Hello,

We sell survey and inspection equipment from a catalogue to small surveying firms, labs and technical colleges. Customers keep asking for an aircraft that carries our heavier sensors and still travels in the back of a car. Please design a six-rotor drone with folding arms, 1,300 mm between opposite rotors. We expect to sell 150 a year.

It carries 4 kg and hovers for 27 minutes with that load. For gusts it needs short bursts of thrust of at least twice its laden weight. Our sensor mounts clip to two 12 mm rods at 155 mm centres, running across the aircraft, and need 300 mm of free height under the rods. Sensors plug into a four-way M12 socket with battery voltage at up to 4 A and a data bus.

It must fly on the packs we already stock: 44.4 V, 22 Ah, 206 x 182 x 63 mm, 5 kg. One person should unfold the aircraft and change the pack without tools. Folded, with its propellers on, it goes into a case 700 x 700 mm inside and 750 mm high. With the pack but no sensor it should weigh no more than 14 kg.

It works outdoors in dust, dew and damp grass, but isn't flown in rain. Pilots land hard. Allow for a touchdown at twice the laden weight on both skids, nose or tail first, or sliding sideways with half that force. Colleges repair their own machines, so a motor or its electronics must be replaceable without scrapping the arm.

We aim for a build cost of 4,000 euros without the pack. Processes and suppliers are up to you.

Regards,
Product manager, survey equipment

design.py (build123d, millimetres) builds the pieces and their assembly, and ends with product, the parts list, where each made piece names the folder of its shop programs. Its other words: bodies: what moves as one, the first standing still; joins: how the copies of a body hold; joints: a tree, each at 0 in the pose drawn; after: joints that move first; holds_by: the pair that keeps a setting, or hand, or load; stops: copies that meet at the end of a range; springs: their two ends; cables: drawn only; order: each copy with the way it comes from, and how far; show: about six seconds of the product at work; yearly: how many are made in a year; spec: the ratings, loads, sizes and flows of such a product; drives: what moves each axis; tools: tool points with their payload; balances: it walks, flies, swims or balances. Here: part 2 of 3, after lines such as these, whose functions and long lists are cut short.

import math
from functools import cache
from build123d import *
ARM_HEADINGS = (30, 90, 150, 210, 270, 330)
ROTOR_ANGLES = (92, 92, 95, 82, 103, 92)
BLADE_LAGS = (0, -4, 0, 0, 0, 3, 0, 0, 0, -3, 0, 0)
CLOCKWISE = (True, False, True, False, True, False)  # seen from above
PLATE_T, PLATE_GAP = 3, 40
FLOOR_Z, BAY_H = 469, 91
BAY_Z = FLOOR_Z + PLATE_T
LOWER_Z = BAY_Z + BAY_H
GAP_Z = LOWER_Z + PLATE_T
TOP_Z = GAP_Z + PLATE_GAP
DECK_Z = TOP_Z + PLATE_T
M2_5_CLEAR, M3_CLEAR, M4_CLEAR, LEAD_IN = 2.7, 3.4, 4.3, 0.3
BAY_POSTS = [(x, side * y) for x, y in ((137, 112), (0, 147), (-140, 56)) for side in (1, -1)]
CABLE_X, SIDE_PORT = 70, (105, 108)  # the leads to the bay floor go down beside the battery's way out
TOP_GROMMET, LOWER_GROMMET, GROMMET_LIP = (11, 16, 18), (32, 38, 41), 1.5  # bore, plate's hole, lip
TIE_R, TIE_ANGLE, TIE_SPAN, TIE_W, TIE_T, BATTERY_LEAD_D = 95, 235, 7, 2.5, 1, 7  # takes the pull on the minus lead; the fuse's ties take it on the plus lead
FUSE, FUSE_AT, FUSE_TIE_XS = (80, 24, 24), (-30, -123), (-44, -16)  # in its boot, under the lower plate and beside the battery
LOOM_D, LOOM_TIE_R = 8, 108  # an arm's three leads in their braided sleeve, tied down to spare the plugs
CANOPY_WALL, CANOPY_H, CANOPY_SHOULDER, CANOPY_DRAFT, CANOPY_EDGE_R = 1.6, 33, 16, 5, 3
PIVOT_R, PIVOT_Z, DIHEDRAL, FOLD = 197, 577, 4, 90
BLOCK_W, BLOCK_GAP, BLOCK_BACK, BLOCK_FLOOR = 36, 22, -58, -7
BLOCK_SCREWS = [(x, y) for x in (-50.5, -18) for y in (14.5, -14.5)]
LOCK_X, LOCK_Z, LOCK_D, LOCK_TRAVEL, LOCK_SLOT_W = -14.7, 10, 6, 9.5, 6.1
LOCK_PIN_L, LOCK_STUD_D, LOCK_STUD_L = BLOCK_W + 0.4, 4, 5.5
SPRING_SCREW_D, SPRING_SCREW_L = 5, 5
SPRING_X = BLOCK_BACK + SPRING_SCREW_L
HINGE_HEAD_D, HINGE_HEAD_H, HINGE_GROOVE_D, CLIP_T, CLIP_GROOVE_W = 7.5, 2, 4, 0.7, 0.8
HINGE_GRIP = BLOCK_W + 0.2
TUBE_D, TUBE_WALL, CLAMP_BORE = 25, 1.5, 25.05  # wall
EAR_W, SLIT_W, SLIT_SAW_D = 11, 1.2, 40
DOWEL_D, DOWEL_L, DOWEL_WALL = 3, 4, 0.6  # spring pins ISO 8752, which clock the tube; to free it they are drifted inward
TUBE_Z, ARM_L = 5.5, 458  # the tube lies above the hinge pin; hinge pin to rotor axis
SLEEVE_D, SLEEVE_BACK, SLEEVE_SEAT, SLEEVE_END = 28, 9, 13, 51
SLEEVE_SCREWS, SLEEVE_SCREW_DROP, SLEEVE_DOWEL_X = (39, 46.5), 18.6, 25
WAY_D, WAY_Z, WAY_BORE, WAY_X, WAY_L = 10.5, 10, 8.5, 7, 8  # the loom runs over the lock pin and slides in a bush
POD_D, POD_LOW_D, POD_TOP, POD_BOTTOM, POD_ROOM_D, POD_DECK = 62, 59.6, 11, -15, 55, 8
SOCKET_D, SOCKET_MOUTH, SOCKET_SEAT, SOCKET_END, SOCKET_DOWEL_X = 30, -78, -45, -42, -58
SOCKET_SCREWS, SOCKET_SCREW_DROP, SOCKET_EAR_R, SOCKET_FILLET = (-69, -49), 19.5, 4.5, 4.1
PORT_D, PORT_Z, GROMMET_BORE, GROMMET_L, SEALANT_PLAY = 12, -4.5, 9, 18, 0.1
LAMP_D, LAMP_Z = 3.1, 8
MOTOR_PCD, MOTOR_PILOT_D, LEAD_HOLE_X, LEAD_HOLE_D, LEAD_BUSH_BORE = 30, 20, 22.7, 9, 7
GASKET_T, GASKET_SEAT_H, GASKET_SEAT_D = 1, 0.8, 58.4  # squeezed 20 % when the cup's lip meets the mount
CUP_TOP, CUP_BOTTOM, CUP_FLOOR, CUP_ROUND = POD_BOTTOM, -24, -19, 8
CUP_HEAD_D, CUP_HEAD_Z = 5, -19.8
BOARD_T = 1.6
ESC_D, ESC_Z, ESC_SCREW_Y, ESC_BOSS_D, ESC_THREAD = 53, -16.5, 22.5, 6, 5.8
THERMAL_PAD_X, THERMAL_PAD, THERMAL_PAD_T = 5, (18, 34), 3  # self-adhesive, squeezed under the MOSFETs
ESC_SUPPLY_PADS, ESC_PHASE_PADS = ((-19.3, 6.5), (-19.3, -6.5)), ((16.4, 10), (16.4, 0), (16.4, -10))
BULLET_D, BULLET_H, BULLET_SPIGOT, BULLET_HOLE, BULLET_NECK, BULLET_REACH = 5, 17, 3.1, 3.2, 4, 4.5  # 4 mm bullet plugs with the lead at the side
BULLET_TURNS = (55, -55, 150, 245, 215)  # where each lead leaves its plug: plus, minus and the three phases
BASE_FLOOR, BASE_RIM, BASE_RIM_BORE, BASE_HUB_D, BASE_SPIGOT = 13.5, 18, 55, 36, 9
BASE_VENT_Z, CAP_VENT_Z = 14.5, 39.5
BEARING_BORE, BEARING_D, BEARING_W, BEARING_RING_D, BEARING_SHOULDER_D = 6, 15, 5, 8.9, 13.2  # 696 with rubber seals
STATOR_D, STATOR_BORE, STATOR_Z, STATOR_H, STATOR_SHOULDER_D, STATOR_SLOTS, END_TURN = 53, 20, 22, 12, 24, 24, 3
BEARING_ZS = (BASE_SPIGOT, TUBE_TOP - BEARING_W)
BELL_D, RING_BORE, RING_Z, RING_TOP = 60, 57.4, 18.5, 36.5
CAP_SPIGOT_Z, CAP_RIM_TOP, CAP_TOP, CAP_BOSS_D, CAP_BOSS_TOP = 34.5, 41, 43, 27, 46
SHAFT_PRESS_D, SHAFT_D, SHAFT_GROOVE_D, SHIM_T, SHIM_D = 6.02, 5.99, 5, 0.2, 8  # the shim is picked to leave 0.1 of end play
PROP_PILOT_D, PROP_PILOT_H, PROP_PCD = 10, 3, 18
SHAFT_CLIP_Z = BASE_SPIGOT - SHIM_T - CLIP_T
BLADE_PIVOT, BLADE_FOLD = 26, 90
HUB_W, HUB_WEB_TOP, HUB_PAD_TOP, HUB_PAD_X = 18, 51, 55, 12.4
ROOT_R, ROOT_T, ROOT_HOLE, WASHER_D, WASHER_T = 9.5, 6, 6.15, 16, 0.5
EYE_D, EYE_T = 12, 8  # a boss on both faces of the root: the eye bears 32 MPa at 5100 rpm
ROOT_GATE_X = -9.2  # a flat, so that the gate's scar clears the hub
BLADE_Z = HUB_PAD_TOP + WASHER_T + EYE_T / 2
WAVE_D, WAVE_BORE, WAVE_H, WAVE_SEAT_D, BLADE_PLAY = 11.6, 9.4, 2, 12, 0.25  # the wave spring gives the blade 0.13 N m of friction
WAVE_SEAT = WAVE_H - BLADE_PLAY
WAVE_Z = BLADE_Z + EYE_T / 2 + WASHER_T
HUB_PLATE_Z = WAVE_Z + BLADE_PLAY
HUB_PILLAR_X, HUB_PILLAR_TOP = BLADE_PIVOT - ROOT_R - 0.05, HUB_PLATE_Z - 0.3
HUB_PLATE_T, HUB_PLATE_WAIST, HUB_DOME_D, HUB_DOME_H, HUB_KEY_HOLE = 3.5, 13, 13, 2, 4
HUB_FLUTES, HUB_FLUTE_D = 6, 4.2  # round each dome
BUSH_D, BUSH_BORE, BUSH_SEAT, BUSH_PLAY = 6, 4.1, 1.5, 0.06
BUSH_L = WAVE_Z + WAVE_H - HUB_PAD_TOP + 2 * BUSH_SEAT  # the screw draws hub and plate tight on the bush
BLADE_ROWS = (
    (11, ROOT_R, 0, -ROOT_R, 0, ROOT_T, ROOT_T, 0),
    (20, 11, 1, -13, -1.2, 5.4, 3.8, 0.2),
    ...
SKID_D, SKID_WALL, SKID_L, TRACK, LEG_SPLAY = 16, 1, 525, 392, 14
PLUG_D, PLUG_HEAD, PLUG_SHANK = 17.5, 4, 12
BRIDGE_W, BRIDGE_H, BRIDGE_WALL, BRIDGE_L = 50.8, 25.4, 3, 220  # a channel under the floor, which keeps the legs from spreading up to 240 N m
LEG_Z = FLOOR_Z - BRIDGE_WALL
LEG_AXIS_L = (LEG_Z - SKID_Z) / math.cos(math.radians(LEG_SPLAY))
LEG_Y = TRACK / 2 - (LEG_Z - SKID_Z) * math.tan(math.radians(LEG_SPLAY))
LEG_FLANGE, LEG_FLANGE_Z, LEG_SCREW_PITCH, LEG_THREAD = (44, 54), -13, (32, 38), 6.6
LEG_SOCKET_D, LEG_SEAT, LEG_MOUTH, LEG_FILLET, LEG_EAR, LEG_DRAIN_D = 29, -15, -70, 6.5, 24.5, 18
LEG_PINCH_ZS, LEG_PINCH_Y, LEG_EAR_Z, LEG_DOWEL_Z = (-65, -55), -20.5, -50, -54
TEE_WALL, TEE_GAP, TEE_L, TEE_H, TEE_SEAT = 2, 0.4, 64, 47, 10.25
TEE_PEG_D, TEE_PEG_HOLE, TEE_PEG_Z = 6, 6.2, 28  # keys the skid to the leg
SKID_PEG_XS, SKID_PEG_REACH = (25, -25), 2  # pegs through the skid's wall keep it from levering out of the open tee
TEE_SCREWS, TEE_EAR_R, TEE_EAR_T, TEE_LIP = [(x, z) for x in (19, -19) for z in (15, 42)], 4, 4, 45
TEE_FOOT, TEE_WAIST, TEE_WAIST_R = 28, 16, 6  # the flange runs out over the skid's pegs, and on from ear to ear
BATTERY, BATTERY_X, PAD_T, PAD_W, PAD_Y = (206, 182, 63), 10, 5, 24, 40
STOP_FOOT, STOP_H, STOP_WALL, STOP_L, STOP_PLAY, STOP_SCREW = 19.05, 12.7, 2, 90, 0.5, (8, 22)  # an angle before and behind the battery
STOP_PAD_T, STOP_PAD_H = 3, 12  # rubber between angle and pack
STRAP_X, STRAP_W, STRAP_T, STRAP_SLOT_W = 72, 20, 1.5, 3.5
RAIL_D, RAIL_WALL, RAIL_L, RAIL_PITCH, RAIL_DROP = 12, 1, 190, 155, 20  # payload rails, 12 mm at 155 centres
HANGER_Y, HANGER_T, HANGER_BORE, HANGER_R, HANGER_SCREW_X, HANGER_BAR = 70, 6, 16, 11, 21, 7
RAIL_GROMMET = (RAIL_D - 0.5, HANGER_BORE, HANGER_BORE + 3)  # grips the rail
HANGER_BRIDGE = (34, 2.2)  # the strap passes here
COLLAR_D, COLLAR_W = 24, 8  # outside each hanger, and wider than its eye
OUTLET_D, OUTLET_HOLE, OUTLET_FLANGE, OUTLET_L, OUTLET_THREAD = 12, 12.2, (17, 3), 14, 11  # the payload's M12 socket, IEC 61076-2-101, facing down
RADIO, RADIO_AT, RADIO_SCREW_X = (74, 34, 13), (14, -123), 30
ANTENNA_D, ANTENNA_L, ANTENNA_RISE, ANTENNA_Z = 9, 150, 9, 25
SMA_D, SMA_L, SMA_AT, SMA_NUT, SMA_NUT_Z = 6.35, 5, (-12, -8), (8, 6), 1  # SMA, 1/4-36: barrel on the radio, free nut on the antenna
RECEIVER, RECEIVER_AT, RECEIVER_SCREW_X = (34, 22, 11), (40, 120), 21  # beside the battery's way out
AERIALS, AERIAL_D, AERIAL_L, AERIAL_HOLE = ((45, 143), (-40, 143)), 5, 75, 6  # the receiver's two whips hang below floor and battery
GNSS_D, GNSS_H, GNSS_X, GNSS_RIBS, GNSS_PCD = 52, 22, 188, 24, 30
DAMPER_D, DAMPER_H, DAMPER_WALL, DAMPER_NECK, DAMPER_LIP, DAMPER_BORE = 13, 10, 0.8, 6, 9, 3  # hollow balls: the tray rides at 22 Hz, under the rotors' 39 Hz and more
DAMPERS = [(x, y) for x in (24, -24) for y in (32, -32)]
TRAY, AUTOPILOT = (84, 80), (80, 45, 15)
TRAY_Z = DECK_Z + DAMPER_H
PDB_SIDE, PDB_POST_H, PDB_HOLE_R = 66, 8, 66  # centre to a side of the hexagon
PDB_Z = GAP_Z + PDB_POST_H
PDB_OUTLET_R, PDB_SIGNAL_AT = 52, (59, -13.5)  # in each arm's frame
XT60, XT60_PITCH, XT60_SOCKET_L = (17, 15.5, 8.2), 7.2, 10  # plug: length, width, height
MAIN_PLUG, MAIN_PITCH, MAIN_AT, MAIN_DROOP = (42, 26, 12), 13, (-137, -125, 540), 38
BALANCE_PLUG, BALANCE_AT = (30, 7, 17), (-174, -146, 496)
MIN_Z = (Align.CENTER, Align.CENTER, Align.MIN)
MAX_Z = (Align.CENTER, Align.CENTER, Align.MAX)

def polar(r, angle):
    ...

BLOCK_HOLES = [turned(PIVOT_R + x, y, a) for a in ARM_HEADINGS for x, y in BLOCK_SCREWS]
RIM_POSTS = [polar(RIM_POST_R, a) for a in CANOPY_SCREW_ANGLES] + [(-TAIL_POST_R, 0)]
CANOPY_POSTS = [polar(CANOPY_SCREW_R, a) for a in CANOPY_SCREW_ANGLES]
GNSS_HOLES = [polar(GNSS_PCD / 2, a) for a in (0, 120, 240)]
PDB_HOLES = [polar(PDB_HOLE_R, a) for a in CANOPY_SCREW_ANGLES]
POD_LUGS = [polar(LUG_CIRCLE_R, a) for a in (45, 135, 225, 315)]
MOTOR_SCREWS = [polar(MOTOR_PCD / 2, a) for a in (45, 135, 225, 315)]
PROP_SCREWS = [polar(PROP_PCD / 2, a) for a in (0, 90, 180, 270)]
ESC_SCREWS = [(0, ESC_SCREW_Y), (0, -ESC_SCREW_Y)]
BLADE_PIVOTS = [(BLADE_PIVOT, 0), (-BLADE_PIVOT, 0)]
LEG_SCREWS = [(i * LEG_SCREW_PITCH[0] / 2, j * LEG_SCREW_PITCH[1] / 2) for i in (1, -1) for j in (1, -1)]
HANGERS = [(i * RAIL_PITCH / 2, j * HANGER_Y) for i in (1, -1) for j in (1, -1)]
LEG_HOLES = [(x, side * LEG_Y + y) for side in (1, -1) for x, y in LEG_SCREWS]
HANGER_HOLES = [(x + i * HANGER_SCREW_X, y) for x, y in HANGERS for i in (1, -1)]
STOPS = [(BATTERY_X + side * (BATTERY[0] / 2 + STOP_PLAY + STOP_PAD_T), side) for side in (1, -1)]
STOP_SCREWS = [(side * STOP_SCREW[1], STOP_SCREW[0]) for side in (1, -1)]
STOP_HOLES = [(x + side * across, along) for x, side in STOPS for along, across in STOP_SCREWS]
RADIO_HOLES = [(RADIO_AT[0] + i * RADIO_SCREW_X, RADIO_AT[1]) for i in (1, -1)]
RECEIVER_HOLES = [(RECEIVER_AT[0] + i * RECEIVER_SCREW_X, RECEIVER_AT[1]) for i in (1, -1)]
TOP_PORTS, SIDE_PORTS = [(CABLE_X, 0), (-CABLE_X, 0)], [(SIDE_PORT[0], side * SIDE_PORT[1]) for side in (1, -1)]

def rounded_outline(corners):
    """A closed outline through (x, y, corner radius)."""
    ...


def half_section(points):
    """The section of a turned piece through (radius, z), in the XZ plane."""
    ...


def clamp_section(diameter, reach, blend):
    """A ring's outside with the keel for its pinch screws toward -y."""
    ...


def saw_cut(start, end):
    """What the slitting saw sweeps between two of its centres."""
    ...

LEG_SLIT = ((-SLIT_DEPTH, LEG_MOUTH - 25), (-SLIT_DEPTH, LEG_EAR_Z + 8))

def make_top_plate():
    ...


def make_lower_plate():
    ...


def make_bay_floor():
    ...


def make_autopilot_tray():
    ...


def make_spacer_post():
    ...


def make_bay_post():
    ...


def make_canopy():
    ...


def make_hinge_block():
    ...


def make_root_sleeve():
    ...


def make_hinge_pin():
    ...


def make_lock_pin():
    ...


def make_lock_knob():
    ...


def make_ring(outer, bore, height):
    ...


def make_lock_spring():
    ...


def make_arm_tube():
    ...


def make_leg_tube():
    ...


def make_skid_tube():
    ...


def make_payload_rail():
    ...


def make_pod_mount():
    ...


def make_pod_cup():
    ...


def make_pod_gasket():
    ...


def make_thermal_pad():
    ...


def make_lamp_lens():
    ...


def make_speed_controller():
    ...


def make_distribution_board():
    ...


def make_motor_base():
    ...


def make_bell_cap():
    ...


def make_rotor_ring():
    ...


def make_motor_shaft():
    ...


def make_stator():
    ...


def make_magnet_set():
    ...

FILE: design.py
# ================================================================ propeller
def make_propeller_hub():
    with BuildPart() as hub:
        with BuildSketch(Plane.XY.offset(CAP_BOSS_TOP)) as plan:
            SlotCenterToCenter(2 * BLADE_PIVOT, HUB_W)
            Circle(CAP_BOSS_D / 2)
            fillet(plan.vertices().filter_by(lambda v: abs(v.X) < CAP_BOSS_D / 2 and abs(v.Y) > 1), 5)
        extrude(amount=HUB_PILLAR_TOP - CAP_BOSS_TOP)
        with Locations((0, 0, HUB_WEB_TOP)):
            Box(2 * HUB_PAD_X, 2 * HUB_W, HUB_W, align=MIN_Z, mode=Mode.SUBTRACT)
        # the pillars that are left stop the folded blades
        with Locations([(side * (HUB_PILLAR_X + HUB_W), 0, HUB_PAD_TOP) for side in (1, -1)]):
            Box(2 * HUB_W, 2 * HUB_W, HUB_W, align=MIN_Z, mode=Mode.SUBTRACT)
        with BuildSketch(Plane.XY.offset(CAP_BOSS_TOP)):
            Circle(PROP_PILOT_D / 2)
            with Locations(PROP_SCREWS):
                Circle(M3_CLEAR / 2)
            with Locations(BLADE_PIVOTS):
                Circle(2)
        extrude(amount=HUB_PAD_TOP - CAP_BOSS_TOP, mode=Mode.SUBTRACT)
        with Locations([(x, y, HUB_PAD_TOP) for x, y in BLADE_PIVOTS]):
            Cylinder(BUSH_D / 2, BUSH_SEAT, align=MAX_Z, mode=Mode.SUBTRACT)
    return hub.part


HUB_FLUTE_PLACES = [(x + u, v) for x, _ in BLADE_PIVOTS for u, v in (polar(HUB_DOME_D / 2, 360 * k / HUB_FLUTES) for k in range(HUB_FLUTES))]


def make_hub_plate():
    with BuildPart() as plate:
        with BuildSketch() as plan:
            Rectangle(2 * BLADE_PIVOT, HUB_PLATE_WAIST)
            with Locations(BLADE_PIVOTS):
                Circle(ROOT_R)
            fillet(plan.vertices().filter_by(lambda v: abs(abs(v.Y) - HUB_PLATE_WAIST / 2) < 0.01), 10)
            with Locations(PROP_SCREWS[::2]):
                Circle(HUB_KEY_HOLE / 2, mode=Mode.SUBTRACT)
        extrude(amount=HUB_PLATE_T)
        with Locations([(x, y, HUB_PLATE_T) for x, y in BLADE_PIVOTS]):
            Cylinder(HUB_DOME_D / 2, HUB_DOME_H, align=MIN_Z)
        chamfer(plate.edges().group_by(Axis.Z)[-1], HUB_DOME_H - 0.5)
        with Locations([(x, y, HUB_PLATE_T) for x, y in HUB_FLUTE_PLACES]):
            Cylinder(HUB_FLUTE_D / 2, HUB_DOME_H, align=MIN_Z, mode=Mode.SUBTRACT)
        with Locations(BLADE_PIVOTS):
            Cylinder(M4_CLEAR / 2, HUB_PLATE_T + HUB_DOME_H, align=MIN_Z, mode=Mode.SUBTRACT)
            Cylinder(WAVE_SEAT_D / 2, WAVE_SEAT, align=MIN_Z, mode=Mode.SUBTRACT)
            Cylinder(BUSH_D / 2, WAVE_SEAT + BUSH_SEAT, align=MIN_Z, mode=Mode.SUBTRACT)
    return plate.part


def make_blade_bush():
    with BuildPart() as bush:
        add(make_ring(BUSH_D - BUSH_PLAY, BUSH_BORE, BUSH_L))
        chamfer(bush.edges().filter_by(GeomType.CIRCLE).group_by(SortBy.RADIUS)[-1], LEAD_IN)
    return bush.part


def make_blade_washer():
    return make_ring(WASHER_D, ROOT_HOLE, WASHER_T)


def blade_row(x):
    """The row at x, on curves that pass through BLADE_ROWS without overshooting them."""
    steps = [b[0] - a[0] for a, b in zip(BLADE_ROWS, BLADE_ROWS[1:])]
    rates = [[(v - u) / h for u, v in zip(a, b)] for a, b, h in zip(BLADE_ROWS, BLADE_ROWS[1:], steps)]
    slopes = [[1] + [0] * 7, *([2 * p * q / (p + q) if p * q > 0 else 0 for p, q in zip(a, b)] for a, b in zip(rates, rates[1:])), rates[-1]]
    k = min(sum(x >= row[0] for row in BLADE_ROWS) - 1, len(steps) - 1)
    h, t = steps[k], (x - BLADE_ROWS[k][0]) / steps[k]
    return [(1 + 2 * t) * (1 - t) ** 2 * a + t * (1 - t) ** 2 * h * p + t * t * (3 - 2 * t) * b + t * t * (t - 1) * h * q
            for a, b, p, q in zip(BLADE_ROWS[k], BLADE_ROWS[k + 1], slopes[k], slopes[k + 1])]


BLADE_SPANS = [[start + (end - start) * k / steps for k in range(steps + 1)]
               for start, end, steps in ((11, 20, 3), (20, 30, 3), (30, 44, 4), (44, 64, 4), (64, 261, 12), (261, 275, 7), (275, 279, 3))]  # each is one loft
CHORD_POINTS = (0, 0.03, 0.1, 0.22, 0.38, 0.55, 0.72, 0.87, 1)


def blade_line(x, side):
    """Points of the upper (1) or lower (-1) skin or of the camber line (0), from the leading edge back."""
    _, y0, z0, y1, z1, thick, land, camber = blade_row(x)
    full = lambda s: 2.6 * math.sqrt(s) * (1 - s)
    return [Vector(x, y0 + (y1 - y0) * s, z0 + (z1 - z0) * s + 4 * camber * s * (1 - s) + side * (land + (thick - land) * full(s)) / 2) for s in CHORD_POINTS]


def blade_section(x):
    upper, lower = blade_line(x, 1), blade_line(x, -1)[::-1]
    return Face(Wire([Edge.make_spline(upper, parameters=list(CHORD_POINTS)), Edge.make_line(upper[-1], lower[0]),
                      Edge.make_spline(lower, parameters=[1 - s for s in CHORD_POINTS[::-1]]), Edge.make_line(lower[-1], upper[0])]))


def blade_root():
    with BuildPart(mode=Mode.PRIVATE) as root:
        with BuildSketch():
            Circle(ROOT_R)
            Rectangle(BLADE_ROWS[0][0], 2 * ROOT_R, align=(Align.MIN, Align.CENTER))
            split(bisect_by=Plane.YZ.offset(ROOT_GATE_X))
        extrude(amount=ROOT_T / 2, both=True)
        Cylinder(EYE_D / 2, EYE_T)
        Cylinder(ROOT_HOLE / 2, EYE_T, mode=Mode.SUBTRACT)
    return root.part


@cache
def make_blade_ccw():
    with BuildPart() as blade:
        for stations in BLADE_SPANS:
            loft([blade_section(x) for x in stations])
        add(blade_root())
    return blade.part


def make_blade_cw():
    with BuildPart() as blade:
        add(mirror(make_blade_ccw(), about=Plane.XZ, mode=Mode.PRIVATE))
    return blade.part


# ================================================================ landing gear and rails
LEG_FLANGE_PLANE = Plane(origin=(0, 0, 0), x_dir=(1, 0, 0), z_dir=(0, *polar(1, 90 - LEG_SPLAY)))  # the bridge's web, in the leg's frame
BRIDGE_HOLES = [(y, x) for x, y in LEG_HOLES]


def make_leg_bridge():
    """Along x, lying on its back."""
    with BuildPart() as bridge:
        with BuildSketch(Plane.YZ):
            Rectangle(BRIDGE_W, BRIDGE_H, align=(Align.CENTER, Align.MIN))
            with Locations((0, BRIDGE_WALL)):
                Rectangle(BRIDGE_W - 2 * BRIDGE_WALL, BRIDGE_H, align=(Align.CENTER, Align.MIN), mode=Mode.SUBTRACT)
        extrude(amount=BRIDGE_L / 2, both=True)
        with Locations(BRIDGE_HOLES):
            Cylinder(M3_CLEAR / 2, BRIDGE_WALL, align=MIN_Z, mode=Mode.SUBTRACT)
    return bridge.part


def make_leg_socket():
    with BuildPart() as socket:
        with BuildSketch(Plane.XY.offset(LEG_FLANGE_Z)):
            RectangleRounded(*LEG_FLANGE, 6)
        extrude(amount=-2 * LEG_FLANGE_Z)
        split(bisect_by=LEG_FLANGE_PLANE, keep=Keep.BOTTOM)
        extrude(Plane.XY.offset(LEG_MOUTH) * clamp_section(LEG_SOCKET_D, LEG_EAR, LEG_FILLET), amount=LEG_FLANGE_Z - LEG_MOUTH, dir=(0, 0, 1))
        with BuildSketch(Plane.YZ):
            keel = -LEG_SOCKET_D / 2 - 0.5
            add(rounded_outline(((keel, LEG_EAR_Z + 3, 5), (keel, LEG_FLANGE_Z - 10, 5), (-LEG_EAR - 2, LEG_FLANGE_Z - 1, 0), (-LEG_EAR - 2, LEG_EAR_Z - 2, 0))))
        extrude(amount=LEG_SOCKET_D / 2, both=True, mode=Mode.SUBTRACT)
        with Locations((0, 0, LEG_MOUTH)):
            Cylinder(CLAMP_BORE / 2, LEG_SEAT - LEG_MOUTH, align=MIN_Z, mode=Mode.SUBTRACT)
            Cylinder(LEG_DRAIN_D / 2, -2 * LEG_MOUTH, align=MIN_Z, mode=Mode.SUBTRACT)
        with BuildSketch(LEG_FLANGE_PLANE):
            with Locations(LEG_SCREWS):
                Circle(1.5)
        extrude(amount=-LEG_THREAD, mode=Mode.SUBTRACT)
        for diameter, through in ((3, True), (M3_CLEAR, False)):
            with BuildSketch(Plane.YZ):
                with Locations([(LEG_PINCH_Y, z) for z in LEG_PINCH_ZS]):
                    Circle(diameter / 2)
            extrude(amount=EAR_W, both=through, mode=Mode.SUBTRACT)
        extrude(Plane.YZ * saw_cut(*LEG_SLIT), amount=SLIT_W / 2, both=True, mode=Mode.SUBTRACT)
        with BuildSketch(Plane.XZ):
            with Locations((0, LEG_DOWEL_Z)):
                Circle(DOWEL_D / 2)
        extrude(amount=-LEG_SOCKET_D, mode=Mode.SUBTRACT)
    return socket.part


def tee_room(reach):
    """What the two tubes take up in the tee, run out to reach."""
    with BuildPart(mode=Mode.PRIVATE) as room:
        bore = TUBE_D / 2
        revolve(half_section([(0, 0), (SKID_D / 2 - 1.5, 0), (bore - 1.2, TEE_SEAT), (bore, TEE_SEAT), (bore, reach), (0, reach)]), Axis.Z)
        Cylinder(SKID_D / 2 + 0.05, 2 * reach, rotation=(0, 90, 0))
    return room.part


def tee_lip_wedge(reach):
    y, z = polar(SKID_D / 2 + TEE_WALL + 0.3, -TEE_LIP)
    with BuildPart(mode=Mode.PRIVATE) as wedge:
        with BuildSketch(Plane.YZ):
            Polygon((0, 0), (0, -reach), (y + 2, -reach), (y, z), align=None)
        extrude(amount=reach, both=True)
    return wedge.part


def make_tee_half():
    leg, skid, r = TUBE_D / 2 + TEE_WALL, SKID_D / 2 + TEE_WALL, TEE_EAR_R
    (x, low), (_, high) = TEE_SCREWS[:2]
    flange = ((TEE_FOOT, 0, 0), (TEE_FOOT, skid - TEE_WALL, 0), (x + r - 1, low + r, r), (TEE_WAIST, low + r + 3, TEE_WAIST_R),
              (TEE_WAIST, high - r - 3, TEE_WAIST_R), (x + r, high - r + 1, r - 1), (x + r, high + r, r))
    with BuildPart() as tee:
        revolve(half_section([(0, 0), (skid - 1, 0), (leg, TEE_SEAT - 1), (leg, TEE_H), (0, TEE_H + 0.5)]), Axis.Z)
        Cylinder(skid, TEE_L, rotation=(0, 90, 0))
        with BuildSketch(Plane.XZ):
            add(rounded_outline([*flange, *[(-across, z, radius) for across, z, radius in reversed(flange)]]))
            with Locations(TEE_SCREWS):
                Circle(M3_CLEAR / 2, mode=Mode.SUBTRACT)
        extrude(amount=-TEE_GAP / 2 - TEE_EAR_T)
        split(bisect_by=Plane.XZ.offset(-TEE_GAP / 2), keep=Keep.BOTTOM)
        add(tee_room(TEE_L), mode=Mode.SUBTRACT)
        add(tee_lip_wedge(TEE_L), mode=Mode.SUBTRACT)
        with BuildSketch(Plane.XZ.offset(TUBE_WALL - TUBE_D / 2)):
            with Locations((0, TEE_PEG_Z)):
                Circle(TEE_PEG_D / 2)
        extrude(amount=-TUBE_WALL - TEE_WALL / 2)
        with BuildSketch(Plane.XZ.offset(SKID_PEG_REACH - SKID_D / 2)):
            with Locations([(along, 0) for along in SKID_PEG_XS]):
                Circle(TEE_PEG_D / 2)
        extrude(amount=-SKID_PEG_REACH - TEE_WALL / 2)
    return tee.part


def make_skid_plug():
    shank = SKID_D / 2 - SKID_WALL + 0.2  # squeezed into the tube
    with BuildPart() as plug:
        revolve(half_section([(0, PLUG_HEAD), (PLUG_D / 2, PLUG_HEAD), (PLUG_D / 2, 0), (shank, 0), (shank, 1 - PLUG_SHANK), (shank - 1, -PLUG_SHANK),
                              (shank - 2.7, -PLUG_SHANK), (shank - 3, 0.5), (0, 0.5)]), Axis.Z)
        fillet(plug.edges().sort_by(Axis.Z)[-1], 1.5)
    return plug.part


def make_rail_hanger():
    """Lying flat: y is up in the aircraft."""
    end = HANGER_SCREW_X + 4
    with BuildPart() as hanger:
        with BuildSketch() as side:
            with Locations((0, RAIL_DROP)):
                Rectangle(2 * end, HANGER_BAR, align=(Align.CENTER, Align.MAX))
            Circle(HANGER_R)
            Rectangle(2 * HANGER_R, RAIL_DROP, align=(Align.CENTER, Align.MIN))
            fillet(side.vertices().filter_by(lambda v: abs(v.X) < HANGER_R + 1 and 1 < v.Y < RAIL_DROP - 1), 3.5)
            with Locations((0, RAIL_DROP - HANGER_BRIDGE[1])):
                RectangleRounded(HANGER_BRIDGE[0], 10, 3.3, align=(Align.CENTER, Align.MIN), mode=Mode.SUBTRACT)
            Circle(HANGER_BORE / 2, mode=Mode.SUBTRACT)
        extrude(amount=HANGER_T / 2, both=True)
        with BuildSketch(Plane.XZ.offset(-RAIL_DROP)):
            with GridLocations(2 * HANGER_SCREW_X, 0, 2, 1):
                Circle(1.5)
        extrude(amount=HANGER_BAR, mode=Mode.SUBTRACT)
    return hanger.part


def make_battery_stop():
    """Along x, with its foot toward +y."""
    with BuildPart() as stop:
        with BuildSketch(Plane.YZ):
            Rectangle(STOP_FOOT, STOP_WALL, align=Align.MIN)
            Rectangle(STOP_WALL, STOP_H, align=Align.MIN)
        extrude(amount=STOP_L / 2, both=True)
        with Locations(STOP_SCREWS):
            Cylinder(M3_CLEAR / 2, STOP_WALL, align=MIN_Z, mode=Mode.SUBTRACT)
    return stop.part


def make_stop_pad():
    with BuildPart() as pad:
        with BuildSketch():
            RectangleRounded(STOP_L, STOP_PAD_H, 2)
        extrude(amount=STOP_PAD_T)
    return pad.part


def make_battery_pad():
    with BuildPart() as pad:
        with BuildSketch():
            RectangleRounded(BATTERY[0] - 16, PAD_W, 4)
        extrude(amount=PAD_T)
    return pad.part


# ================================================================ bought parts, to their catalogue sizes
@cache
def make_button_screw(d, length):
    head, height, key = {2.5: (4.7, 1.4, 1.5), 3: (5.7, 1.65, 2), 4: (7.6, 2.2, 2.5)}[d]
    with BuildPart() as screw:
        with BuildSketch(Plane.XZ):
            with BuildLine():
                Polyline((0.22 * head, height), (0, height), (0, -length), (d / 2, -length), (d / 2, 0), (head / 2, 0), (head / 2, 0.15 * height))
                RadiusArc((head / 2, 0.15 * height), (0.22 * head, height), -0.6 * head)
            make_face()
        revolve(axis=Axis.Z)
        with BuildSketch(Plane.XY.offset(height)):
            RegularPolygon(key / 2, 6, major_radius=False)
        extrude(amount=-0.6 * height, mode=Mode.SUBTRACT)
    return screw.part


@cache
def make_cap_screw(d, length):
    head, key = {2.5: (4.5, 2), 3: (5.5, 2.5)}[d]
    with BuildPart() as screw:
        Cylinder(head / 2, d, align=MIN_Z)
        Cylinder(d / 2, length, align=MAX_Z)
        with BuildSketch(Plane.XY.offset(d)):
            RegularPolygon(key / 2, 6, major_radius=False)
        extrude(amount=-0.55 * d, mode=Mode.SUBTRACT)
    return screw.part


def make_set_screw():
    with BuildPart() as screw:
        Cylinder(SPRING_SCREW_D / 2, SPRING_SCREW_L, align=MAX_Z)
        with BuildSketch():
            RegularPolygon(1.25, 6, major_radius=False)
        extrude(amount=-2, mode=Mode.SUBTRACT)
    return screw.part


def make_hex_part(across, height, bore):
    with BuildPart() as part:
        with BuildSketch():
            RegularPolygon(across / 2, 6, major_radius=False)
            Circle(bore / 2, mode=Mode.SUBTRACT)
        extrude(amount=height)
    return part.part


def make_e_clip(groove, outer):
    with BuildPart() as clip:
        with BuildSketch():
            Circle(outer / 2)
            Circle(groove / 2, mode=Mode.SUBTRACT)
            Rectangle(outer, 0.85 * groove, align=(Align.MIN, Align.CENTER), mode=Mode.SUBTRACT)
        extrude(amount=CLIP_T)
    return clip.part


def make_dowel():
    with BuildPart() as dowel:
        add(make_ring(DOWEL_D, DOWEL_D - 2 * DOWEL_WALL, DOWEL_L))
        chamfer(dowel.edges().filter_by(GeomType.CIRCLE).group_by(SortBy.RADIUS)[-1], 0.3)
        Box(DOWEL_D, 0.3, DOWEL_L, align=(Align.MIN, Align.CENTER, Align.MIN), mode=Mode.SUBTRACT)
    return dowel.part


def make_lamp():
    with BuildPart() as lamp:
        Cylinder(1.5, 5.1, align=MIN_Z)
        fillet(lamp.edges().sort_by(Axis.Z)[-1], 1.4)
        Cylinder(1.9, 1, align=MIN_Z)
        Box(3, 0.5, 4, align=MAX_Z)
    return lamp.part


def make_grommet(diameters, groove):
    (bore, neck, lip), half, end = (d / 2 for d in diameters), groove / 2, groove / 2 + GROMMET_LIP
    with BuildPart() as grommet:
        revolve(half_section([(bore, -end), (lip, -end), (lip, -half), (neck, -half), (neck, half), (lip, half), (lip, end), (bore, end)]), Axis.Z)
    return grommet.part


def make_cable_tie(span, leads):
    """Through the lower plate and round the leads under it, which run along x."""
    height = PLATE_T + leads
    with BuildPart() as tie:
        with BuildSketch(Plane.YZ):
            with Locations((0, PLATE_T - height / 2)):
                RectangleRounded(span + 2 * TIE_T, height + 2 * TIE_T, TIE_T + 0.5)
                RectangleRounded(span, height, 0.5, mode=Mode.SUBTRACT)
        extrude(amount=TIE_W / 2, both=True)
    return tie.part


def make_damper():
    """A hollow ball, with a neck and a lip for the plate at each end."""
    ball, neck, lip, bore, middle = DAMPER_D / 2, DAMPER_NECK / 2, DAMPER_LIP / 2, DAMPER_BORE / 2, DAMPER_H / 2
    end = [(lip, 0), (neck, 0), (neck, -PLATE_T), (lip, -PLATE_T), (neck, -PLATE_T - GROMMET_LIP), (bore, -PLATE_T - GROMMET_LIP), (bore, DAMPER_WALL), (lip - DAMPER_WALL / 2, DAMPER_WALL)]
    with BuildPart() as damper:
        with BuildSketch(Plane.XZ):
            with BuildLine():
                Polyline(end)
                Polyline([(r, DAMPER_H - z) for r, z in end])
                for (r, z), waist in ((end[0], ball), (end[-1], ball - DAMPER_WALL)):
                    ThreePointArc((r, z), (waist, middle), (r, DAMPER_H - z))
            make_face()
        revolve(axis=Axis.Z)
    return damper.part


def make_bullet_plug():
    """The half that is soldered into the board and the half on the lead, which leaves along x."""
    with BuildPart() as bullet:
        Cylinder(BULLET_SPIGOT / 2, BOARD_T, align=MAX_Z)
        Cylinder(BULLET_D / 2, BULLET_H, align=MIN_Z)
        with BuildSketch(Plane.YZ):
            with Locations((0, BULLET_H - BULLET_D / 2)):
                Circle(BULLET_NECK / 2)
        extrude(amount=BULLET_REACH)
    return bullet.part


def make_rail_collar():
    """Slit on one side, with the head of its pinch screw in a notch."""
    screw = (COLLAR_D + RAIL_D) / 4
    with BuildPart() as collar:
        add(make_ring(COLLAR_D, RAIL_D, COLLAR_W))
        Box(COLLAR_D, SLIT_W, COLLAR_W, align=(Align.MIN, Align.CENTER, Align.MIN), mode=Mode.SUBTRACT)
        with Locations((screw - 3, 4, 0)):
            Box(COLLAR_D, COLLAR_D, COLLAR_W, align=Align.MIN, mode=Mode.SUBTRACT)
        for diameter, start, length in ((3, -4, 8), (5.5, 4, 3)):
            with BuildSketch(Plane.XZ.offset(-start)):
                with Locations((screw, COLLAR_W / 2)):
                    Circle(diameter / 2)
            extrude(amount=-length)
    return collar.part


def make_payload_socket():
    """Its flange lies under z = 0."""
    with BuildPart() as socket:
        Cylinder(OUTLET_D / 2, OUTLET_THREAD, align=MIN_Z)
        with BuildSketch():
            RegularPolygon(OUTLET_FLANGE[0] / 2, 6, major_radius=False)
        extrude(amount=-OUTLET_FLANGE[1])
        Cylinder(OUTLET_D / 2 + 1.5, OUTLET_L, align=MAX_Z)
        with Locations((0, 0, -OUTLET_L)):
            Cylinder(OUTLET_D / 2 - 0.5, OUTLET_L - 2 * OUTLET_FLANGE[1], align=MIN_Z, mode=Mode.SUBTRACT)
    return socket.part


def make_aerial():
    """It hangs from its rubber foot, whose groove takes the floor above z = 0."""
    rod, neck, lip = AERIAL_D / 2, AERIAL_HOLE / 2, AERIAL_HOLE / 2 + GROMMET_LIP
    with BuildPart() as aerial:
        revolve(half_section([(0, -AERIAL_L), (rod, -AERIAL_L), (rod, -4 * lip), (lip + 1, 0), (neck, 0), (neck, PLATE_T), (lip, PLATE_T), (rod, PLATE_T + 3), (0, PLATE_T + 3)]), Axis.Z)
        fillet(aerial.edges().sort_by(Axis.Z)[0], rod - 0.5)
    return aerial.part


def make_case(size, edge):
    with BuildPart() as case:
        Box(*size, align=MIN_Z)
        fillet(case.edges(), edge)
    return case.part


def make_battery_strap():
    """A closed loop round battery and floor, along y."""
    half, top = BATTERY[1] / 2, PLATE_T + PAD_T + BATTERY[2]
    loop = lambda g: rounded_outline(((half + g, -g, g + 0.1), (half + g, top + g, g + 4), (-half - g, top + g, g + 4), (-half - g, -g, g + 0.1)))
    with BuildPart() as strap:
        with BuildSketch(Plane.YZ):
            add(loop(STRAP_T))
            add(loop(0), mode=Mode.SUBTRACT)
        extrude(amount=STRAP_W / 2, both=True)
    return strap.part


def make_gnss_antenna():
    with BuildPart() as puck:
        with BuildSketch():
            Circle(GNSS_D / 2)
            with PolarLocations(GNSS_D / 2 + 0.6, GNSS_RIBS, start_angle=180 / GNSS_RIBS):
                Circle(2.2, mode=Mode.SUBTRACT)
        extrude(amount=GNSS_H - 1)
        Cylinder(GNSS_D / 2 - 2, GNSS_H, align=MIN_Z)
        with Locations((0, 0, GNSS_H)):
            Box(28, 2, 0.8, align=MAX_Z, mode=Mode.SUBTRACT)  # the heading groove
        with Locations(GNSS_HOLES):
            Cylinder(1.5, 6, align=MIN_Z, mode=Mode.SUBTRACT)
    return puck.part


def make_data_radio():
    length, width, height = RADIO
    with BuildPart() as radio:
        with BuildSketch():
            RectangleRounded(length, width, 3)
        extrude(amount=height)
        with Locations((18, 0, height)), GridLocations(0, 6.5, 1, 4):
            Box(length - 30, 3.5, 3, align=MAX_Z, mode=Mode.SUBTRACT)
        with GridLocations(2 * RADIO_SCREW_X, 0, 2, 1):
            Cylinder(1.5, 6, align=MIN_Z, mode=Mode.SUBTRACT)
        with Locations((0, 0, height)), GridLocations(length - 7, width - 6, 2, 2):
            Cylinder(1.9, 0.8, align=MIN_Z)  # the lid's screws
        with Locations((*SMA_AT, height)):
            Cylinder(SMA_D / 2, SMA_L, align=MIN_Z)
    return radio.part


def make_radio_antenna():
    """Coupling nut, elbow and rod. The nut turns alone."""
    elbow, nut_top = ANTENNA_Z - RADIO[2], SMA_NUT_Z + SMA_NUT[1]
    with BuildPart() as antenna:
        with BuildSketch(Plane.XY.offset(SMA_NUT_Z)):
            RegularPolygon(SMA_NUT[0] / 2, 6, major_radius=False)
        extrude(amount=SMA_NUT[1])
        Cylinder(SMA_D / 2, SMA_L, align=MIN_Z, mode=Mode.SUBTRACT)
        with Locations((0, 0, nut_top)):
            Cylinder(ANTENNA_D / 2 + 0.5, 2 * (elbow - nut_top) + 0.5, align=MIN_Z)
        with Locations(Pos(0, 0, elbow) * Rot(0, 90 - ANTENNA_RISE, 0)):
            Cylinder(ANTENNA_D / 2, ANTENNA_L, align=MIN_Z)
        fillet(antenna.edges().sort_by(Axis.X)[-1], 2.5)
    return antenna.part


def make_receiver():
    with BuildPart() as receiver:
        with BuildSketch():
            SlotCenterToCenter(2 * RECEIVER_SCREW_X, 9)
            with GridLocations(2 * RECEIVER_SCREW_X, 0, 2, 1):
                Circle(M3_CLEAR / 2, mode=Mode.SUBTRACT)
        extrude(amount=2)
        with BuildSketch():
            RectangleRounded(*RECEIVER[:2], 2)
        extrude(amount=RECEIVER[2])
    return receiver.part


def make_xt60(length, socket):
    """Along x. The socket's keyed nose reaches into the plug."""
    _, width, height = XT60
    key = lambda g: [(y * (width / 2 - g - c), height / 2 + z * (height / 2 - g - d)) for y, z, c, d in ((1, 1, 0, 0), (-1, 1, 2, 0), (-1, 1, 0, 2), (-1, -1, 0, 2), (-1, -1, 2, 0), (1, -1, 0, 0))]
    with BuildPart() as part:
        with BuildSketch(Plane.YZ):
            Polygon(key(0), align=None)
        extrude(amount=length, dir=(1, 0, 0))
        with BuildSketch(Plane.YZ.offset(length if socket else 0)):
            Polygon(key(1 if socket else 1.02), align=None)
        extrude(amount=7, dir=(1, 0, 0), mode=Mode.ADD if socket else Mode.SUBTRACT)
    return part.part


# ================================================================ places
ARMS = range(6)

STATIONS = [Rot(0, 0, heading) for heading in ARM_HEADINGS]
HINGES = [station * Pos(PIVOT_R, 0, PIVOT_Z) for station in STATIONS]
ROOTS = [hinge * Rot(0, -DIHEDRAL, 0) for hinge in HINGES]
PODS = [root * Pos(ARM_L, 0, TUBE_Z) for root in ROOTS]
ROTORS = [pod * Rot(0, 0, angle) for pod, angle in zip(PODS, ROTOR_ANGLES)]
PIVOTS = [rotor * Rot(0, 0, turn) * Pos(BLADE_PIVOT, 0, 0) for rotor in ROTORS for turn in (0, 180)]
LEGS = [Rot(0, 0, turn) * Pos(0, LEG_Y, LEG_Z) * Rot(LEG_SPLAY, 0, 0) for turn in (0, 180)]
TEES = [leg * Pos(0, 0, -LEG_AXIS_L) for leg in LEGS]
RAIL_RINGS = [Pos(x, y, FLOOR_Z - RAIL_DROP) * Rot(90, 0, 0) for x, y in HANGERS]
BULLETS = [Pos(*pad, ESC_Z + BOARD_T) * Rot(0, 0, turn) for pad, turn in zip(ESC_SUPPLY_PADS + ESC_PHASE_PADS, BULLET_TURNS)]
STOP_PLACES = [Pos(x, 0, BAY_Z) * Rot(0, 0, -90 * side) for x, side in STOPS]
PLUG_PLACE = Pos(MAIN_AT) * Rot(0, -MAIN_DROOP, 0)
BALANCE_PLACE = Pos(BALANCE_AT) * Rot(0, -55, 0)
TIE_PLACE = Rot(0, 0, TIE_ANGLE) * Pos(TIE_R, 0, LOWER_Z)
UNDER = Rot(180, 0, 0)  # a screw that goes in from below
TO_X, TO_Y, TO_MINUS_X, TO_MINUS_Y = Rot(0, 90, 0), Rot(-90, 0, 0), Rot(0, -90, 0), Rot(90, 0, 0)  # where a part's z points

if __name__ == "__main__":
    block, sleeve, hinge_pin, lock_pin, knob, spring = make_hinge_block(), make_root_sleeve(), make_hinge_pin(), make_lock_pin(), make_lock_knob(), make_lock_spring()
    arm_tube, mount, cup, gasket, thermal_pad, lens, controller = make_arm_tube(), make_pod_mount(), make_pod_cup(), make_pod_gasket(), make_thermal_pad(), make_lamp_lens(), make_speed_controller()
    base, stator, cap, ring, magnets, shaft = make_motor_base(), make_stator(), make_bell_cap(), make_rotor_ring(), make_magnet_set(), make_motor_shaft()
    hub, hub_plate, bush, washer, blade_cw, blade_ccw = make_propeller_hub(), make_hub_plate(), make_blade_bush(), make_blade_washer(), make_blade_cw(), make_blade_ccw()
    leg_socket, leg_tube, tee_half, skid, plug = make_leg_socket(), make_leg_tube(), make_tee_half(), make_skid_tube(), make_skid_plug()
    spacer, bay_post, hanger, rail, rail_grommet, battery_pad = make_spacer_post(), make_bay_post(), make_rail_hanger(), make_payload_rail(), make_grommet(RAIL_GROMMET, HANGER_T), make_battery_pad()
    top_grommet, lower_grommet, wave_spring = make_grommet(TOP_GROMMET, PLATE_T), make_grommet(LOWER_GROMMET, PLATE_T), make_ring(WAVE_D, WAVE_BORE, WAVE_H)
    outer_ring, inner_ring = make_ring(BEARING_D, BEARING_RING_D + 0.2, BEARING_W), make_ring(BEARING_RING_D, BEARING_BORE, BEARING_W)
    shim, shaft_clip, hinge_clip = make_ring(SHIM_D, BEARING_BORE + 0.1, SHIM_T), make_e_clip(SHAFT_GROOVE_D, 11), make_e_clip(HINGE_GROOVE_D, 9)
    set_screw, dowel, lamp, grommet, damper, strap = make_set_screw(), make_dowel(), make_lamp(), make_ring(PORT_D - SEALANT_PLAY, GROMMET_BORE, GROMMET_L), make_damper(), make_battery_strap()
    lead_bush = make_ring(LEAD_HOLE_D - SEALANT_PLAY, LEAD_BUSH_BORE, BASE_VENT_Z - POD_DECK)
    way_bush, bullet, loom_tie = make_ring(WAY_D - SEALANT_PLAY, WAY_BORE, WAY_L), make_bullet_plug(), make_cable_tie(LOOM_D, LOOM_D)
    fuse_tie = make_cable_tie(FUSE[1], FUSE[2])
    collar, battery_stop, stop_pad, aerial = make_rail_collar(), make_battery_stop(), make_stop_pad(), make_aerial()
    lock_nut, board_post, outlet, arm_plug = make_hex_part(5.5, 4, 3), make_hex_part(5.5, PDB_POST_H, 3), make_xt60(XT60_SOCKET_L, True), make_xt60(XT60[0], False)
    m3x6, m3x8, m3x10, blade_screw, board_screw = (make_button_screw(*size) for size in ((3, 6), (3, 8), (3, 10), (4, 25), (2.5, 6)))
    pinch_screw, motor_screw, hub_screw, tee_screw, cup_screw = (make_cap_screw(*size) for size in ((3, 10), (3, 8), (3, 10), (3, 14), (2.5, 10)))
    assembly = Compound(children=[
        Pos(0, 0, LOWER_Z) * make_lower_plate(),  # Lower plate-1
        Pos(0, 0, TOP_Z) * make_top_plate(),  # Top plate-1
        Pos(0, 0, FLOOR_Z) * make_bay_floor(),  # Bay floor-1
        Pos(0, 0, DECK_Z) * make_canopy(),  # Canopy-1
        *[Pos(x, y, GAP_Z) * spacer for x, y in RIM_POSTS + CANOPY_POSTS],  # Spacer post
        *[Pos(x, y, BAY_Z) * bay_post for x, y in BAY_POSTS],  # Bay post
        *[Pos(x, y, DECK_Z) * m3x8 for x, y in BLOCK_HOLES + RIM_POSTS],  # Top screw
        *[Pos(x, y, LOWER_Z) * UNDER * m3x8 for x, y in BLOCK_HOLES + RIM_POSTS + CANOPY_POSTS],  # Lower screw
        *[Pos(x, y, GAP_Z) * m3x8 for x, y in BAY_POSTS],  # Bay screw
        *[Pos(x, y, FLOOR_Z) * UNDER * m3x8 for x, y in BAY_POSTS + RADIO_HOLES],  # Floor screw
        *[Pos(x, y, DECK_Z + CANOPY_WALL) * m3x10 for x, y in CANOPY_POSTS],  # Canopy screw
        *[hinge * block for hinge in HINGES],  # Hinge block
        *[hinge * Pos(0, -BLOCK_W / 2, 0) * TO_Y * hinge_pin for hinge in HINGES],  # Hinge pin
        *[hinge * Pos(0, HINGE_GRIP - BLOCK_W / 2 + 0.05, 0) * TO_Y * Rot(0, 0, 180) * hinge_clip for hinge in HINGES],  # Hinge clip
        *[hinge * Pos(LOCK_X, 0, LOCK_Z) * TO_Y * lock_pin for hinge in HINGES],  # Lock pin
        *[hinge * Pos(LOCK_X, 0, LOCK_Z) * way * Pos(0, 0, LOCK_PIN_L / 2) * knob for hinge in HINGES for way in (TO_Y, TO_MINUS_Y)],  # Lock knob
        *[hinge * Pos(SPRING_X, y, LOCK_Z) * TO_X * spring for hinge in HINGES for _, y in BLOCK_SCREWS[:2]],  # Lock spring
        *[hinge * Pos(BLOCK_BACK, y, LOCK_Z) * TO_MINUS_X * set_screw for hinge in HINGES for _, y in BLOCK_SCREWS[:2]],  # Spring screw
        *[root * sleeve for root in ROOTS],  # Root sleeve
        *[root * Pos(WAY_X, 0, WAY_Z) * TO_X * way_bush for root in ROOTS],  # Loom bush
        *[root * Pos(SLEEVE_SEAT, 0, TUBE_Z) * arm_tube for root in ROOTS],  # Arm tube
        *[root * Pos(x, -EAR_W / 2, TUBE_Z - SLEEVE_SCREW_DROP) * TO_MINUS_Y * pinch_screw for root in ROOTS for x in SLEEVE_SCREWS],  # Sleeve screw
        *[root * Pos(SLEEVE_DOWEL_X, 0, TUBE_Z + SLEEVE_D / 2 - DOWEL_L) * dowel for root in ROOTS],  # Sleeve dowel
        *[pod * mount for pod in PODS],  # Pod mount
        *[pod * Pos(x, -EAR_W / 2, -SOCKET_SCREW_DROP) * TO_MINUS_Y * pinch_screw for pod in PODS for x in SOCKET_SCREWS],  # Socket screw
        *[pod * Pos(SOCKET_DOWEL_X, 0, SOCKET_D / 2 - DOWEL_L - 0.3) * dowel for pod in PODS],  # Socket dowel
        *[pod * Pos(SOCKET_END, 0, 0) * Plane.YZ.location * lens for pod in PODS],  # Lamp lens
        *[pod * Pos(SOCKET_SEAT - 1, 0, LAMP_Z) * Plane.YZ.location * lamp for pod in PODS],  # Navigation LED
        *[pod * Pos(SOCKET_SEAT, 0, PORT_Z) * TO_X * grommet for pod in PODS],  # Pod grommet
        *[pod * Pos(0, 0, CUP_TOP - (GASKET_SEAT_H + GASKET_T) / 2) * gasket for pod in PODS],  # Pod gasket
        *[pod * cup for pod in PODS],  # Pod cup
        *[pod * Pos(x, y, CUP_HEAD_Z) * UNDER * cup_screw for pod in PODS for x, y in POD_LUGS],  # Cup screw
        *[pod * Pos(THERMAL_PAD_X, 0, (CUP_FLOOR + ESC_Z - THERMAL_PAD_T) / 2) * thermal_pad for pod in PODS],  # Thermal pad
        *[pod * Pos(0, 0, ESC_Z) * controller for pod in PODS],  # Speed controller board
        *[pod * Pos(x, y, ESC_Z + BOARD_T) * board_screw for pod in PODS for x, y in ESC_SCREWS],  # Controller screw
        *[pod * place * bullet for pod in PODS for place in BULLETS],  # Bullet plug
        *[pod * base for pod in PODS],  # Motor base
        *[pod * Pos(x, y, POD_DECK) * UNDER * motor_screw for pod in PODS for x, y in MOTOR_SCREWS],  # Motor screw
        *[pod * Pos(LEAD_HOLE_X, 0, POD_DECK) * lead_bush for pod in PODS],  # Motor grommet
        *[pod * Pos(0, 0, STATOR_Z) * stator for pod in PODS],  # Motor stator
        *[pod * Pos(0, 0, z) * outer_ring for pod in PODS for z in BEARING_ZS],  # Bearing outer ring
        *[pod * Pos(0, 0, z) * inner_ring for pod in PODS for z in BEARING_ZS],  # Bearing inner ring
        *[rotor * shaft for rotor in ROTORS],  # Motor shaft
        *[rotor * Pos(0, 0, BASE_SPIGOT - SHIM_T) * shim for rotor in ROTORS],  # Shaft shim
        *[rotor * Pos(0, 0, SHAFT_CLIP_Z) * shaft_clip for rotor in ROTORS],  # Shaft clip
        *[rotor * cap for rotor in ROTORS],  # Bell cap
        *[rotor * Pos(0, 0, RING_Z) * ring for rotor in ROTORS],  # Rotor ring
        *[rotor * Pos(0, 0, STATOR_Z - 0.5) * magnets for rotor in ROTORS],  # Rotor magnets
        *[rotor * hub for rotor in ROTORS],  # Propeller hub
        *[rotor * Pos(x, y, HUB_WEB_TOP) * hub_screw for rotor in ROTORS for x, y in PROP_SCREWS],  # Hub screw
        *[rotor * Pos(0, 0, HUB_PLATE_Z) * hub_plate for rotor in ROTORS],  # Hub plate
        *[pivot * Pos(0, 0, HUB_PAD_TOP - BUSH_SEAT) * bush for pivot in PIVOTS],  # Blade bush
        *[pivot * Pos(0, 0, z) * washer for pivot in PIVOTS for z in (HUB_PAD_TOP, WAVE_Z - WASHER_T)],  # Blade washer
        *[pivot * Pos(0, 0, WAVE_Z) * wave_spring for pivot in PIVOTS],  # Wave spring
        *[pivot * Pos(0, 0, HUB_PLATE_Z + HUB_PLATE_T + HUB_DOME_H) * blade_screw for pivot in PIVOTS],  # Blade screw
        *[pivot * Pos(0, 0, BLADE_Z) * Rot(0, 0, BLADE_LAGS[k]) * blade_cw for k, pivot in enumerate(PIVOTS) if CLOCKWISE[k // 2]],  # Propeller blade CW
        *[pivot * Pos(0, 0, BLADE_Z) * Rot(0, 0, BLADE_LAGS[k]) * blade_ccw for k, pivot in enumerate(PIVOTS) if not CLOCKWISE[k // 2]],  # Propeller blade CCW
        *[leg * leg_socket for leg in LEGS],  # Leg socket
        Pos(0, 0, FLOOR_Z) * Rot(0, 0, 90) * UNDER * make_leg_bridge(),  # Leg bridge-1
        *[Pos(x, y, BAY_Z) * m3x10 for x, y in LEG_HOLES],  # Bridge screw
        *[Pos(x, y, BAY_Z) * m3x8 for x, y in HANGER_HOLES],  # Hanger screw
        *[leg * Pos(EAR_W / 2, LEG_PINCH_Y, z) * TO_X * pinch_screw for leg in LEGS for z in LEG_PINCH_ZS],  # Leg screw
        *[leg * Pos(0, LEG_SOCKET_D / 2 - DOWEL_L, LEG_DOWEL_Z) * TO_Y * dowel for leg in LEGS],  # Leg dowel
        *[leg * Plane((0, 0, LEG_SEAT), x_dir=(0, 0, -1), z_dir=(0, 1, 0)).location * leg_tube for leg in LEGS],  # Leg tube
        *[tee * Rot(0, 0, turn) * tee_half for tee in TEES for turn in (0, 180)],  # Tee half
        *[tee * Pos(x, TEE_GAP / 2 + TEE_EAR_T, z) * TO_Y * tee_screw for tee in TEES for x, z in TEE_SCREWS],  # Tee screw
        *[tee * Pos(x, -TEE_GAP / 2 - TEE_EAR_T, z) * TO_MINUS_Y * lock_nut for tee in TEES for x, z in TEE_SCREWS],  # Tee nut
        *[tee * Pos(-SKID_L / 2, 0, 0) * TO_Y * skid for tee in TEES],  # Skid tube
        *[tee * way * Pos(0, 0, SKID_L / 2) * plug for tee in TEES for way in (TO_X, TO_MINUS_X)],  # Skid plug
        *[place * hanger for place in RAIL_RINGS],  # Rail hanger
        *[place * rail_grommet for place in RAIL_RINGS],  # Rail grommet
        *[Pos(side * RAIL_PITCH / 2, -RAIL_L / 2, FLOOR_Z - RAIL_DROP) * Rot(0, 0, 90) * rail for side in (1, -1)],  # Payload rail
        *[Pos(x, y, FLOOR_Z - RAIL_DROP) * (TO_Y if y > 0 else TO_MINUS_Y) * Pos(0, 0, HANGER_T / 2 + GROMMET_LIP) * collar for x, y in HANGERS],  # Rail collar
        Pos(*SIDE_PORT, FLOOR_Z) * make_payload_socket(),  # Payload socket-1
        Pos(*SIDE_PORT, BAY_Z) * make_hex_part(18, 6, OUTLET_D),  # Payload socket nut-1
        *[place * battery_stop for place in STOP_PLACES],  # Battery stop
        *[place * Pos(0, 0, STOP_H - STOP_PAD_H / 2) * TO_MINUS_Y * stop_pad for place in STOP_PLACES],  # Stop pad
        *[Pos(x, y, BAY_Z + STOP_WALL) * m3x10 for x, y in STOP_HOLES],  # Stop screw
        *[Pos(x, y, FLOOR_Z) * UNDER * lock_nut for x, y in STOP_HOLES],  # Stop nut
        *[Pos(BATTERY_X, side * PAD_Y, BAY_Z) * battery_pad for side in (1, -1)],  # Battery pad
        Pos(BATTERY_X, 0, BAY_Z + PAD_T) * make_case(BATTERY, 4),  # Battery-1
        *[Pos(side * STRAP_X, 0, FLOOR_Z) * strap for side in (1, -1)],  # Battery strap
        PLUG_PLACE * Pos(0, 0, -MAIN_PLUG[2] / 2) * make_case(MAIN_PLUG, 1.5),  # Battery plug-1
        BALANCE_PLACE * Pos(0, 0, -BALANCE_PLUG[2] / 2) * make_case(BALANCE_PLUG, 0.8),  # Balance plug-1
        Pos(*RADIO_AT, BAY_Z) * make_data_radio(),  # Data radio-1
        Pos(*RADIO_AT, BAY_Z) * Pos(*SMA_AT, RADIO[2]) * make_radio_antenna(),  # Radio antenna-1
        Pos(*RECEIVER_AT, BAY_Z) * make_receiver(),  # Control receiver-1
        *[Pos(x, y, BAY_Z + 2) * m3x10 for x, y in RECEIVER_HOLES],  # Receiver screw
        *[Pos(x, y, FLOOR_Z) * UNDER * lock_nut for x, y in RECEIVER_HOLES],  # Receiver nut
        *[Pos(x, y, FLOOR_Z) * aerial for x, y in AERIALS],  # Receiver antenna
        *[Pos(x, y, GAP_Z) * board_post for x, y in PDB_HOLES],  # Board post
        Pos(0, 0, PDB_Z) * make_distribution_board(),  # Distribution board-1
        *[Pos(x, y, z) * way * m3x6 for z, way in ((LOWER_Z, UNDER), (PDB_Z + BOARD_T, Rot())) for x, y in PDB_HOLES],  # Board screw
        *[station * Pos(PDB_OUTLET_R - 2, 0, PDB_Z + BOARD_T) * outlet for station in STATIONS],  # Arm socket
        *[station * Pos(PDB_OUTLET_R - 2 + XT60_SOCKET_L, 0, PDB_Z + BOARD_T) * arm_plug for station in STATIONS],  # Arm plug
        *[Pos(x, y, DECK_Z) * damper for x, y in DAMPERS],  # Tray damper
        Pos(0, 0, TRAY_Z) * make_autopilot_tray(),  # Autopilot tray-1
        Pos(0, 0, TRAY_Z + PLATE_T) * make_case(AUTOPILOT, 2),  # Flight controller-1
        Pos(GNSS_X, 0, DECK_Z) * make_gnss_antenna(),  # GNSS antenna-1
        *[Pos(GNSS_X + x, y, TOP_Z) * UNDER * m3x8 for x, y in GNSS_HOLES],  # Antenna screw
        *[Pos(x, y, TOP_Z + PLATE_T / 2) * top_grommet for x, y in TOP_PORTS],  # Top grommet
        Pos(0, 0, LOWER_Z + PLATE_T / 2) * lower_grommet,  # Lower grommet-1
        *[Pos(x, y, LOWER_Z + PLATE_T / 2) * top_grommet for x, y in SIDE_PORTS],  # Side grommet
        TIE_PLACE * make_cable_tie(TIE_SPAN, BATTERY_LEAD_D),  # Cable tie-1
        Pos(*FUSE_AT, LOWER_Z - FUSE[2]) * make_case(FUSE, 2),  # Main fuse-1
        *[Pos(x, FUSE_AT[1], LOWER_Z) * fuse_tie for x in FUSE_TIE_XS],  # Fuse tie
        *[station * Pos(LOOM_TIE_R, 0, GAP_Z) * UNDER * loom_tie for station in STATIONS],  # Loom tie
    ])


# ================================================================ the product
def copies(piece, first, count):
    return [f"{piece}-{n}" for n in range(first + 1, first + count + 1)]


def of(k, piece, each=1):
    """The copies of a piece that belong to arm, leg or blade k."""
    return copies(piece, k * each, each)


def one(k, piece):
    return f"{piece}-{k + 1}"


def blade(j):
    k = j // 2
    return f"Propeller blade {'CW' if CLOCKWISE[k] else 'CCW'}-{2 * CLOCKWISE[:k].count(CLOCKWISE[k]) + j % 2 + 1}"


def at(place, x=0, y=0, z=0):
    return [round(v, 3) for v in (place * Pos(x, y, z)).position]


def toward(place, x=0, y=0, z=0):
    length = math.sqrt(x * x + y * y + z * z)
    return [round((b - a) / length, 6) for a, b in zip(place.position, (place * Pos(x, y, z)).position)]


def put(names, way=(0, 0, 1), travel=30, place=Location()):
    return {"put": [names] if isinstance(names, str) else names, "from": toward(place, *way), "travel": travel}


def lead(body, place, *points):
    """Points of a cable on one body: each a place and a direction in that frame."""
    return [[body, at(place, *point), toward(place, *way)] for point, way in points]


UP, DOWN, OUT, IN, LEFT, RIGHT = (0, 0, 1), (0, 0, -1), (1, 0, 0), (-1, 0, 0), (0, 1, 0), (0, -1, 0)
WORLD = Location()
BLADES = range(2 * len(ARMS))
SPIN = [-1 if clockwise else 1 for clockwise in CLOCKWISE]
BLADE_JOINTS = [f"blade {j // 2 + 1}{'ab'[j % 2]}" for j in BLADES]


def motor_steps(k):
    """The finished bell is spun on its shaft and balanced to ISO 21940 G6.3, with putty on the ring's bare land under the magnets and inside the cap's rim."""
    pod, bell = PODS[k], f"bell {k + 1}"
    (low_outer, top_outer), (low_inner, top_inner) = of(k, "Bearing outer ring", 2), of(k, "Bearing inner ring", 2)
    return [
        {"put": of(k, "Motor base")}, put([low_outer, low_inner], DOWN, 15, pod), put([top_outer, top_inner], UP, 15, pod), put(of(k, "Motor stator"), UP, 30, pod),
        {"group": bell, "steps": [{"put": of(k, "Bell cap")}, put(of(k, "Motor shaft"), UP, 50, pod), put(of(k, "Rotor ring"), DOWN, 40, pod), put(of(k, "Rotor magnets"), DOWN, 40, pod)]},
        put("@" + bell, UP, 45, pod), put(of(k, "Shaft shim"), DOWN, 10, pod), put(of(k, "Shaft clip"), IN, 45, ROTORS[k]),
    ]


def pod_steps(k):
    """The leads are plugged into the controller while the cup hangs 30 mm under the mount; their loops then lie in the room above the board."""
    pod, motor, cup = PODS[k], f"motor {k + 1}", f"cup {k + 1}"
    return [
        {"put": of(k, "Pod mount")}, put(of(k, "Navigation LED"), IN, 45, pod), put(of(k, "Pod grommet"), IN, 45, pod),
        {"put": of(k, "Lamp lens"), "path": [toward(pod, *OUT), [20 * v for v in toward(pod, *UP)]]},
        {"group": motor, "steps": motor_steps(k)}, put("@" + motor, UP, 20, pod), put(of(k, "Motor screw", 4), DOWN, 40, pod), put(of(k, "Motor grommet"), DOWN, 40, pod),
        {"group": cup, "steps": [{"put": of(k, "Pod cup")}, put(of(k, "Thermal pad"), UP, 15, pod),
                                 *grouped(f"controller {k + 1}", [{"put": of(k, "Speed controller board")}, put(of(k, "Bullet plug", len(BULLETS)), UP, 10, pod)], UP, 15, pod),
                                 put(of(k, "Controller screw", 2), UP, 15, pod), put(of(k, "Pod gasket"), UP, 15, pod)]},
        put("@" + cup, DOWN, 30, pod), put(of(k, "Cup screw", 4), DOWN, 20, pod),
    ]


def arm_steps(k):
    """Sleeve and pod are clamped in a jig that sets the rotor's axis. Only then is the tube drilled, through their pin holes; the loom is drawn in by its small plugs."""
    root, pod = ROOTS[k], f"pod {k + 1}"
    return [
        {"put": of(k, "Root sleeve")}, put(of(k, "Loom bush"), OUT, 50, root), put(of(k, "Arm tube"), OUT, 50, root), put(of(k, "Sleeve screw", 2), RIGHT, 25, root),
        {"group": pod, "steps": pod_steps(k)}, put("@" + pod, OUT, 45, root), put(of(k, "Socket screw", 2), RIGHT, 40, root),
        put(of(k, "Sleeve dowel"), UP, 10, root), put(of(k, "Socket dowel"), UP, 60, root),
    ]


def block_steps(k):
    """Slot, lock pin and the tail's heel get a film of PTFE grease."""
    hinge, (left, right) = HINGES[k], of(k, "Lock knob", 2)
    return [{"put": of(k, "Hinge block")}, put(of(k, "Lock pin"), LEFT, 50, hinge), put(left, LEFT, 15, hinge), put(right, RIGHT, 15, hinge),
            put(of(k, "Lock spring", 2), IN, 50, hinge), put(of(k, "Spring screw", 2), IN, 10, hinge)]
